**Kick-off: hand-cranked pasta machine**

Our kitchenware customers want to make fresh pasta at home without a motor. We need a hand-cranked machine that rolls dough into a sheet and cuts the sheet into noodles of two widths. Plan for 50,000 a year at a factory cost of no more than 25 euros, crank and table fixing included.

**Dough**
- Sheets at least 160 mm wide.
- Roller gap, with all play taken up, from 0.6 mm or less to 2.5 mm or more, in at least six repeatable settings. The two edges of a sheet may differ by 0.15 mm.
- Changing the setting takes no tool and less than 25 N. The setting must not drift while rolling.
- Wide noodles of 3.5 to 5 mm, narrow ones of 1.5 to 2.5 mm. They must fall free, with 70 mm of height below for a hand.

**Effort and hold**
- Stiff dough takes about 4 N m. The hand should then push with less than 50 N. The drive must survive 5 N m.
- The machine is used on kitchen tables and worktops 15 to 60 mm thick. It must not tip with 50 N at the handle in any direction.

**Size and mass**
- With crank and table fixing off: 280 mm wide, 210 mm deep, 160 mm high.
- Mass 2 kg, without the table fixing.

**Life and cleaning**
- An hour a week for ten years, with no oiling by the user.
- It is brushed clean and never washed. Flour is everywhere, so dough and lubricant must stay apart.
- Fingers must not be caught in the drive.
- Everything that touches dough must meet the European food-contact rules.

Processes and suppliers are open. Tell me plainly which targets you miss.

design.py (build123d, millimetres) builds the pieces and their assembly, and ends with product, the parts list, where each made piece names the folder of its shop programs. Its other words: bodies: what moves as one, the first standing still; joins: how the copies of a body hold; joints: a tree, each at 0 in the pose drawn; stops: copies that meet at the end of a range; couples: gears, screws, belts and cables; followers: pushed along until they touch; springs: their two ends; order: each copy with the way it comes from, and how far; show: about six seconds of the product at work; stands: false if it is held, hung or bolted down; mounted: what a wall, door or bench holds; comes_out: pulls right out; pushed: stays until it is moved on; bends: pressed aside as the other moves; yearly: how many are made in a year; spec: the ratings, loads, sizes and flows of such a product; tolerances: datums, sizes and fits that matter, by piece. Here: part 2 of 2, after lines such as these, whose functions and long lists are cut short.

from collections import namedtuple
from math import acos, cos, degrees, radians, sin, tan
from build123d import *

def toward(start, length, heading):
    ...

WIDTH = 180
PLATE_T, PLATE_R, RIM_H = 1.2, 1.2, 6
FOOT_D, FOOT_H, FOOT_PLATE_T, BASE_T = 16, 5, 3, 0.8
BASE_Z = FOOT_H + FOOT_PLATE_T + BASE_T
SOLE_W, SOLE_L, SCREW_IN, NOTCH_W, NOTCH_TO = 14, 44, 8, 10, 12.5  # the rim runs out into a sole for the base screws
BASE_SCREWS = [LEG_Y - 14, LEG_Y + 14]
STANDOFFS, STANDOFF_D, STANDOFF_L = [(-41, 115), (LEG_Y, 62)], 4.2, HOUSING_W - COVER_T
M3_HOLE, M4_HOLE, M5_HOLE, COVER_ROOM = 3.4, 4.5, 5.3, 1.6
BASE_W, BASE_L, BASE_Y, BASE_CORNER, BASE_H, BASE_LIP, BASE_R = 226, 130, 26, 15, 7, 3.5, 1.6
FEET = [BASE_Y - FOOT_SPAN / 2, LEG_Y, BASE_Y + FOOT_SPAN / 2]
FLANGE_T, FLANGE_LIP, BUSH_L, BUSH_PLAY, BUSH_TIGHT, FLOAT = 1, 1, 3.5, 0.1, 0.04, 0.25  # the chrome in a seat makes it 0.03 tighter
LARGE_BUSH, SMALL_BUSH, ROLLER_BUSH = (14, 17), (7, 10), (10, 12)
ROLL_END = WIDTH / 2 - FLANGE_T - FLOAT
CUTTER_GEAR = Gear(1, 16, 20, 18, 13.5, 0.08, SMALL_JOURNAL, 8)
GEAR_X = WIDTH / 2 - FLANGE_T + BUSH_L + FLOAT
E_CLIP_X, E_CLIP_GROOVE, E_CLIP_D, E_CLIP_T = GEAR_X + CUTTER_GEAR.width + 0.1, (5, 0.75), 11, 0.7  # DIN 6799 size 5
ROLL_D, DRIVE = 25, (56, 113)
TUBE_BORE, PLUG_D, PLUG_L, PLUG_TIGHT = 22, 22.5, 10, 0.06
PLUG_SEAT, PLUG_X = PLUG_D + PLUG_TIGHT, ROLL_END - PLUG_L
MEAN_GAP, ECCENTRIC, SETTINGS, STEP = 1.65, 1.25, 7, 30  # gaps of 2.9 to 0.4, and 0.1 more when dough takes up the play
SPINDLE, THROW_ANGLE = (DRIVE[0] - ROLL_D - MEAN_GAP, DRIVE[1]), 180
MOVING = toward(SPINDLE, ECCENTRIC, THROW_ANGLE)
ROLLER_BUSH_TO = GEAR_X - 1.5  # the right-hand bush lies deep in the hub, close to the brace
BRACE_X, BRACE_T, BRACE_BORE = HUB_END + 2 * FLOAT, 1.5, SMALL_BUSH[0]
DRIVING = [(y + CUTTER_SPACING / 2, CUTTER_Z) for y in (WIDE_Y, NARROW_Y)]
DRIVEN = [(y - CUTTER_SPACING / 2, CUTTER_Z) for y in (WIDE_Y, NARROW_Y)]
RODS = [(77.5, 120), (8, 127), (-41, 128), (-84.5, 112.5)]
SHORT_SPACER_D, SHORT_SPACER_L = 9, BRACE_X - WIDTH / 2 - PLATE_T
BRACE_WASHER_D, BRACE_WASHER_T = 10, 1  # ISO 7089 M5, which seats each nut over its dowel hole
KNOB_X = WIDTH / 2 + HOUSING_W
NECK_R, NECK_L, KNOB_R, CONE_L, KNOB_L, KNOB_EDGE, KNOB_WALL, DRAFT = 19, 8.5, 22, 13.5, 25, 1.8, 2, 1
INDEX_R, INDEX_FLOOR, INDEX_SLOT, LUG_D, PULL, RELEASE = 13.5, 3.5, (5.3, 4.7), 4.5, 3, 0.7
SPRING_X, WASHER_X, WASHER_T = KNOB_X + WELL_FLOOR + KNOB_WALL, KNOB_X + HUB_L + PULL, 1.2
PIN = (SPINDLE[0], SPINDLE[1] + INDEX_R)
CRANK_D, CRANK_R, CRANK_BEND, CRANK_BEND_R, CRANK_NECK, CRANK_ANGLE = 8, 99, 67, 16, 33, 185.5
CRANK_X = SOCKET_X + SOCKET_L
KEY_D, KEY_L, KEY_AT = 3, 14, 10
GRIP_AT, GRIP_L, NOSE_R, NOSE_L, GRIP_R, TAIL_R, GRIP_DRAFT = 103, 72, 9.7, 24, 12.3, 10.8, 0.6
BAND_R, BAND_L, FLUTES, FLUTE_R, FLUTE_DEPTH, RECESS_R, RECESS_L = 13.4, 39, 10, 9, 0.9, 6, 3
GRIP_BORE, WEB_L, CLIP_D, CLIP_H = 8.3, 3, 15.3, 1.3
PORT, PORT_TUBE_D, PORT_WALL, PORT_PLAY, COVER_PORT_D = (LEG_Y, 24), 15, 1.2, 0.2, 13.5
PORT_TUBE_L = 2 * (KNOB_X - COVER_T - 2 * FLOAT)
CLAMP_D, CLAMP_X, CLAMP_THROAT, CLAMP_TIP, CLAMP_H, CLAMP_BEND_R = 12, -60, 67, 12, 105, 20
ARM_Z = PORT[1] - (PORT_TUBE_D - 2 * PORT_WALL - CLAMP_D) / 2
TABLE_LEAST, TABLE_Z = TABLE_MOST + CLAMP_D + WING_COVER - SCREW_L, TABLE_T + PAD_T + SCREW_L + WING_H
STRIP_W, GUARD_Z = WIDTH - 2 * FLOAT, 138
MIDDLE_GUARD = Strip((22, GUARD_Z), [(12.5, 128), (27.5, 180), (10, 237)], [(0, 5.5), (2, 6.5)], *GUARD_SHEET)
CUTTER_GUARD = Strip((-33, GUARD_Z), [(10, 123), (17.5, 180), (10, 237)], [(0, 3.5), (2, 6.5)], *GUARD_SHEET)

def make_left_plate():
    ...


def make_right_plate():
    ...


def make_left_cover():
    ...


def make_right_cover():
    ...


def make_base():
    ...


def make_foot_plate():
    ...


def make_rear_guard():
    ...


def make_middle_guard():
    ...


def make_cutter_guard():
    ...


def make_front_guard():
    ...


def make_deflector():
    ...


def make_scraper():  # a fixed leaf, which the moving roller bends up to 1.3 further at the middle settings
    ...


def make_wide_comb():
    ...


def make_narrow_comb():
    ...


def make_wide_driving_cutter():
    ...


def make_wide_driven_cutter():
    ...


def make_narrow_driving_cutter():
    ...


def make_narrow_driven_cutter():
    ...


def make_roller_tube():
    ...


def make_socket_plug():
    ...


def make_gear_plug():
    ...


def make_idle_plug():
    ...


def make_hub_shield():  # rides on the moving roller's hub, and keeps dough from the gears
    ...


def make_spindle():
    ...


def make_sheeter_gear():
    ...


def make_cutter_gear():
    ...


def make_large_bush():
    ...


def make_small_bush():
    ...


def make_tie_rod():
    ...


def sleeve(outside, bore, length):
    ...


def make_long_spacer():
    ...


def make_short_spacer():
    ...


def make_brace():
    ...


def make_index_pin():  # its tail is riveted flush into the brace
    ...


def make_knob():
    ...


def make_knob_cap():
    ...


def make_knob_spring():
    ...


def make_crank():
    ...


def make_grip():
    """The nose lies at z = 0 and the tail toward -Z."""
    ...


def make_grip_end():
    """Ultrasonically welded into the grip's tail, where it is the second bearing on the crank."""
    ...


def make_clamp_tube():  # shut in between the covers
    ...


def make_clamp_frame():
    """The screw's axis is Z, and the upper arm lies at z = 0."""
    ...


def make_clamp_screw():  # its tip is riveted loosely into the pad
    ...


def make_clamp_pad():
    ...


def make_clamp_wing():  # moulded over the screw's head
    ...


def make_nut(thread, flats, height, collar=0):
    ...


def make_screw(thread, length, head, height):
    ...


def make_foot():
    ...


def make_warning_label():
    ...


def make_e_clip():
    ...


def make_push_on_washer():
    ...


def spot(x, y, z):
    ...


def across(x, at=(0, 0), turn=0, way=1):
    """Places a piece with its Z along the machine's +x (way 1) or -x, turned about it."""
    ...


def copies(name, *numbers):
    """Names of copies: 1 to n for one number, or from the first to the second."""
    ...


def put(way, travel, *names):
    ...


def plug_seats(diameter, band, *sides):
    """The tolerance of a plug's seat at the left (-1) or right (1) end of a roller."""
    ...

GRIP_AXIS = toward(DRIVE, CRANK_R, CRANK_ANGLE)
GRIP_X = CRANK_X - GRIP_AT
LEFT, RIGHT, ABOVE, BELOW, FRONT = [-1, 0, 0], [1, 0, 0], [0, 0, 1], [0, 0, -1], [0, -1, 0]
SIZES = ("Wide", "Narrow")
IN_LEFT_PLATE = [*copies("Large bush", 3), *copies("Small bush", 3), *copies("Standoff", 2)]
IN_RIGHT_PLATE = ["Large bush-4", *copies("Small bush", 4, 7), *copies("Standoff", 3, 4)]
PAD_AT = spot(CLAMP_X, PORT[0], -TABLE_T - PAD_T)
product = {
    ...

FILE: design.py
    "followers": [{"joint": "moving roller", "between": ["Sheeter gear-2", "Sheeter gear-1"], "pushed": True}],
    "bends": [["Scraper-1", "Roller tube-1"], ["Scraper-2", "Roller tube-2"]],
    "springs": [{"copy": "Knob spring-1", "from": ["knob", spot(SPRING_X, *SPINDLE)], "to": ["spindle", spot(WASHER_X, *SPINDLE)]}],
    "order": [
        {"put": ["Right plate-1"]},
        put(LEFT, 20, *IN_RIGHT_PLATE),

        {"group": "drive roller", "steps": [{"put": ["Roller tube-1"]}, put(LEFT, 15, "Socket plug-1"), put(RIGHT, 15, "Gear plug-1")]},
        put(LEFT, 20, "@drive roller"),
        *[{"group": name, "steps": [{"put": [plug]}, put(LEFT, 15, bush)]}
          for name, plug, bush in (("idle end", "Idle plug-1", "Roller bush-1"), ("hub end", "Gear plug-2", "Roller bush-2"))],
        {"group": "moving roller", "steps": [{"put": ["Roller tube-2"]}, put(LEFT, 15, "@idle end"), put(RIGHT, 15, "@hub end"),
                                             put(RIGHT, 15, "Hub shield-1"), put(RIGHT, 200, "Spindle-1")]},
        put(LEFT, 45, "@moving roller"),
        *[step for size in SIZES for step in (
            {"group": size, "steps": [{"put": [f"{size} driving cutter-1"]}, put(FRONT, 10, f"{size} driven cutter-1"), put(BELOW, 20, *copies(f"{size} comb", 2))]},
            put(LEFT, 20, f"@{size}"))],
        put(LEFT, 10, *copies("Scraper", 2), "Rear guard-1", "Middle guard-1", "Cutter guard-1", "Front guard-1", "Deflector-1"),
        put(RIGHT, 205, *copies("Tie rod", 4)),
        put(LEFT, 190, *copies("Long spacer", 4)),
        {"group": "left side", "steps": [{"put": ["Left plate-1"]}, put(RIGHT, 20, *IN_LEFT_PLATE)]},
        put(LEFT, 25, "@left side"),
        put(LEFT, 15, *copies("Rod nut", 4)),
        put(RIGHT, 15, "Sheeter gear-1", *copies("Cutter gear", 2)),
        put(RIGHT, 40, "Sheeter gear-2", *copies("Cutter gear", 3, 4)),
        put(BELOW, 10, *copies("Gear clip", 4)),
        put(RIGHT, 20, *copies("Short spacer", 2)),
        {"group": "brace", "steps": [{"put": ["Brace-1"]}, put(RIGHT, 10, "Index pin-1")]},
        put(RIGHT, 35, "@brace"),
        put(RIGHT, 10, *copies("Brace washer", 2)),
        put(RIGHT, 20, *copies("Rod nut", 5, 6), *copies("Brace nut", 2)),
        put(BELOW, 15, "Base-1"),
        put(BELOW, 15, *copies("Foot plate", 2)),
        put(BELOW, 15, *copies("Base screw", 4), *copies("Foot", 2 * len(FEET))),
        *[{"put": copies("Base nut", k, k + 1), "path": [[0, 0, 8], [way * 15, 0, 0]]} for k, way in ((1, -1), (3, 1))],
        put(LEFT, 215, "Clamp tube-1"),
        put(LEFT, 20, "Left cover-1"),
        put(RIGHT, 40, "Right cover-1"),
        put(LEFT, 10, *copies("Cover screw", 2)),
        put(RIGHT, 10, *copies("Cover screw", 3, 4)),
        put(ABOVE, 10, *copies("Warning label", 2)),
        *[put(RIGHT, 30, name) for name in ("Knob-1", "Knob spring-1", "Knob washer-1", "Lock nut-1", "Knob cap-1")],
        {"group": "crank", "steps": [{"put": ["Crank-1"]}, put([0, *toward((0, 0), 1, CRANK_ANGLE + 180)], 15, "Cross pin-1"),
                                     put(LEFT, 80, "Grip-1"), put(LEFT, 80, "Push-on washer-1"), put(LEFT, 15, "Grip end-1")]},
        put(LEFT, 20, "@crank"),
        {"group": "wing screw", "steps": [{"put": ["Clamp screw-1"]}, put(BELOW, 20, "Clamp wing-1")]},
        {"group": "clamp", "steps": [{"put": ["Clamp frame-1"]}, put(BELOW, 75, "@wing screw"), put(ABOVE, 10, "Clamp pad-1")]},
        put(LEFT, 70, "@clamp"),
    ],
    # The plugs' press fits carry the crank's torque
    "tolerances": {"Roller tube": plug_seats(PLUG_D, "JS7", -1, 1), "Socket plug": plug_seats(PLUG_SEAT, "js7", -1),
                   "Idle plug": plug_seats(PLUG_SEAT, "js7", -1), "Gear plug": plug_seats(PLUG_SEAT, "js7", 1)},
    "stands": False,  # it is clamped at a table's edge, which the crank overhangs
    "mounted": [*copies("Foot", 2 * len(FEET)), "Clamp pad-1"],
    "spec": {"size": [None, 180, 140 + TABLE_Z],  # 140 above the table, and the clamp below it
             "grams": 2000,
             "work": [{"drive": "crank", "by": "hand", "out": "moving roller", "travel": 360, "newtons": 2500}],
             "loads": [{"joint": name, "newton_metres": 5} for name in ("crank", "wide", "narrow")]},
    "show": [
        {"move": {"pull": PULL}, "seconds": 0.4},
        {"move": {"gap": 4 * STEP}, "seconds": 0.8},
        {"move": {"pull": 0}, "seconds": 0.3},
        {"move": {"crank": 720, "grip": -720}, "seconds": 3, "steady": True},
        {"move": {"wide": 360, "narrow": 360}, "seconds": 1.5, "steady": True},
    ],
}

if __name__ == "__main__":
    half, outer = WIDTH / 2, WIDTH / 2 + PLATE_T
    large_bush, small_bush, tube, gear_plug = make_large_bush(), make_small_bush(), make_roller_tube(), make_gear_plug()
    sheeter_gear, cutter_gear, scraper = make_sheeter_gear(), make_cutter_gear(), make_scraper()
    wide_comb, narrow_comb, foot_plate, foot = make_wide_comb(), make_narrow_comb(), make_foot_plate(), make_foot()
    rod, long_spacer, short_spacer = make_tie_rod(), make_long_spacer(), make_short_spacer()
    rod_nut, brace_nut, base_nut = make_nut(5, 8, 4.7), make_nut(5, 8, 2.5), make_nut(4, 7, 3.2, 1.8)
    brace_washer = sleeve(BRACE_WASHER_D, M5_HOLE, BRACE_WASHER_T)
    standoff, roller_bush, e_clip = sleeve(STANDOFF_D, 3, STANDOFF_L), sleeve(ROLLER_BUSH[1] + BUSH_TIGHT, ROLLER_BUSH[0], PLUG_L), make_e_clip()
    base_screw, cover_screw, warning_label = make_screw(4, 12, 8, 3.1), make_screw(3, 6, 5.6, 2.4), make_warning_label()
    foot_lines, half_pitch = [side * (half + SCREW_IN) for side in (-1, 1)], 180 / CUTTER_GEAR.teeth
    assembly = Compound(children=[
        Location(spot(0, BASE_Y, BASE_Z)) * make_base(),  # Base-1
        *[Location(spot(x, BASE_Y, FOOT_H)) * foot_plate for x in foot_lines],  # Foot plate
        *[Location(spot(x, y, FOOT_H)) * foot for x in foot_lines for y in FEET],  # Foot
        *[Location(spot(x, y, FOOT_H), (180, 0, 0)) * base_screw for x in foot_lines for y in BASE_SCREWS],  # Base screw
        *[Location(spot(x, y, BASE_Z + PLATE_T), (0, 0, 90)) * base_nut for x in foot_lines for y in BASE_SCREWS],  # Base nut
        across(-half) * make_left_plate(),  # Left plate-1
        across(half) * make_right_plate(),  # Right plate-1
        across(-half) * make_left_cover(),  # Left cover-1
        across(half) * make_right_cover(),  # Right cover-1
        *[across(side * half, at, way=side) * standoff for side in (-1, 1) for at in STANDOFFS],  # Standoff
        *[across(side * KNOB_X, at, way=side) * cover_screw for side in (-1, 1) for at in STANDOFFS],  # Cover screw
        *[across(-half, at, way=-1) * large_bush for at in [DRIVE, *DRIVING]],  # Large bush
        across(half, DRIVE) * large_bush,  # Large bush-4
        *[across(-half, at, way=-1) * small_bush for at in [SPINDLE, *DRIVEN]],  # Small bush
        *[across(half, at) * small_bush for at in DRIVING + DRIVEN],  # Small bush
        *[across(0, at) * rod for at in RODS],  # Tie rod
        *[across(-half, at) * long_spacer for at in RODS],  # Long spacer
        *[across(outer + SHORT_SPACER_L / 2, at) * short_spacer for at in RODS[:2]],  # Short spacer
        *[across(-outer, at, way=-1) * rod_nut for at in RODS],  # Rod nut
        *[across(outer, at) * rod_nut for at in RODS[2:]],  # Rod nut
        *[across(BRACE_X + BRACE_T, at) * brace_washer for at in RODS[:2]],  # Brace washer
        *[across(BRACE_X + BRACE_T + BRACE_WASHER_T, at) * brace_nut for at in RODS[:2]],  # Brace nut
        across(0) * make_rear_guard(),  # Rear guard-1
        across(0) * make_middle_guard(),  # Middle guard-1
        across(0) * make_cutter_guard(),  # Cutter guard-1
        across(0) * make_front_guard(),  # Front guard-1
        across(0) * make_deflector(),  # Deflector-1
        *[Location(spot(0, guard.corner[0] - guard.legs[1][0] / 2, GUARD_Z + guard.thickness / 2)) * warning_label for guard in (MIDDLE_GUARD, CUTTER_GUARD)],  # Warning label
        *[across(0, at) * tube for at in (DRIVE, MOVING)],  # Roller tube
        *[across(0, at) * gear_plug for at in (DRIVE, MOVING)],  # Gear plug
        across(0, DRIVE, CRANK_ANGLE + 90) * make_socket_plug(),  # Socket plug-1
        across(0, MOVING) * make_idle_plug(),  # Idle plug-1
        *[across(x, MOVING) * roller_bush for x in (-ROLL_END, ROLLER_BUSH_TO - PLUG_L)],  # Roller bush
        across(ROLL_END, MOVING) * make_hub_shield(),  # Hub shield-1
        *[across(GEAR_X, at) * sheeter_gear for at in (DRIVE, MOVING)],  # Sheeter gear
        across(0, DRIVE) * scraper,  # Scraper-1
        across(0, MOVING, way=-1) * scraper,  # Scraper-2
        across(0, SPINDLE, THROW_ANGLE) * make_spindle(),  # Spindle-1
        across(BRACE_X) * make_brace(),  # Brace-1
        across(BRACE_X, PIN) * make_index_pin(),  # Index pin-1
        across(KNOB_X, SPINDLE, THROW_ANGLE) * make_knob(),  # Knob-1
        across(SPRING_X, SPINDLE) * make_knob_spring(),  # Knob spring-1
        across(WASHER_X, SPINDLE) * sleeve(15, 5.3, WASHER_T),  # Knob washer-1
        across(WASHER_X + WASHER_T, SPINDLE) * make_nut(5, 8, 4.7, 1.5),  # Lock nut-1
        across(KNOB_X + KNOB_L, SPINDLE) * make_knob_cap(),  # Knob cap-1
        across(0, DRIVING[0]) * make_wide_driving_cutter(),  # Wide driving cutter-1
        across(0, DRIVEN[0], half_pitch) * make_wide_driven_cutter(),  # Wide driven cutter-1
        across(0, DRIVING[1]) * make_narrow_driving_cutter(),  # Narrow driving cutter-1
        across(0, DRIVEN[1], half_pitch) * make_narrow_driven_cutter(),  # Narrow driven cutter-1
        *[across(GEAR_X, at) * cutter_gear for at in DRIVING],  # Cutter gear
        *[across(GEAR_X, at, half_pitch) * cutter_gear for at in DRIVEN],  # Cutter gear
        *[across(E_CLIP_X, at) * e_clip for at in DRIVING + DRIVEN],  # Gear clip
        across(0, DRIVING[0]) * wide_comb,  # Wide comb-1

        across(0, DRIVEN[0], way=-1) * wide_comb,  # Wide comb-2
        across(0, DRIVING[1]) * narrow_comb,  # Narrow comb-1
        across(0, DRIVEN[1], way=-1) * narrow_comb,  # Narrow comb-2
        across(CRANK_X, DRIVE, CRANK_ANGLE) * make_crank(),  # Crank-1
        across(CRANK_X - KEY_AT, DRIVE, CRANK_ANGLE) * Rot(0, 90, 0) * Pos(0, 0, -KEY_L / 2) * sleeve(KEY_D, 1.8, KEY_L),  # Cross pin-1
        across(GRIP_X, GRIP_AXIS) * make_grip(),  # Grip-1
        across(GRIP_X - RECESS_L - WEB_L - 0.2, GRIP_AXIS) * make_push_on_washer(),  # Push-on washer-1
        across(GRIP_X - GRIP_L, GRIP_AXIS) * make_grip_end(),  # Grip end-1
        across(-PORT_TUBE_L / 2, PORT) * make_clamp_tube(),  # Clamp tube-1
        Location(spot(CLAMP_X, PORT[0], ARM_Z)) * make_clamp_frame(),  # Clamp frame-1

        Location(PAD_AT) * make_clamp_screw(),  # Clamp screw-1
        Location(PAD_AT) * make_clamp_pad(),  # Clamp pad-1
        Location(PAD_AT) * make_clamp_wing(),  # Clamp wing-1
    ])
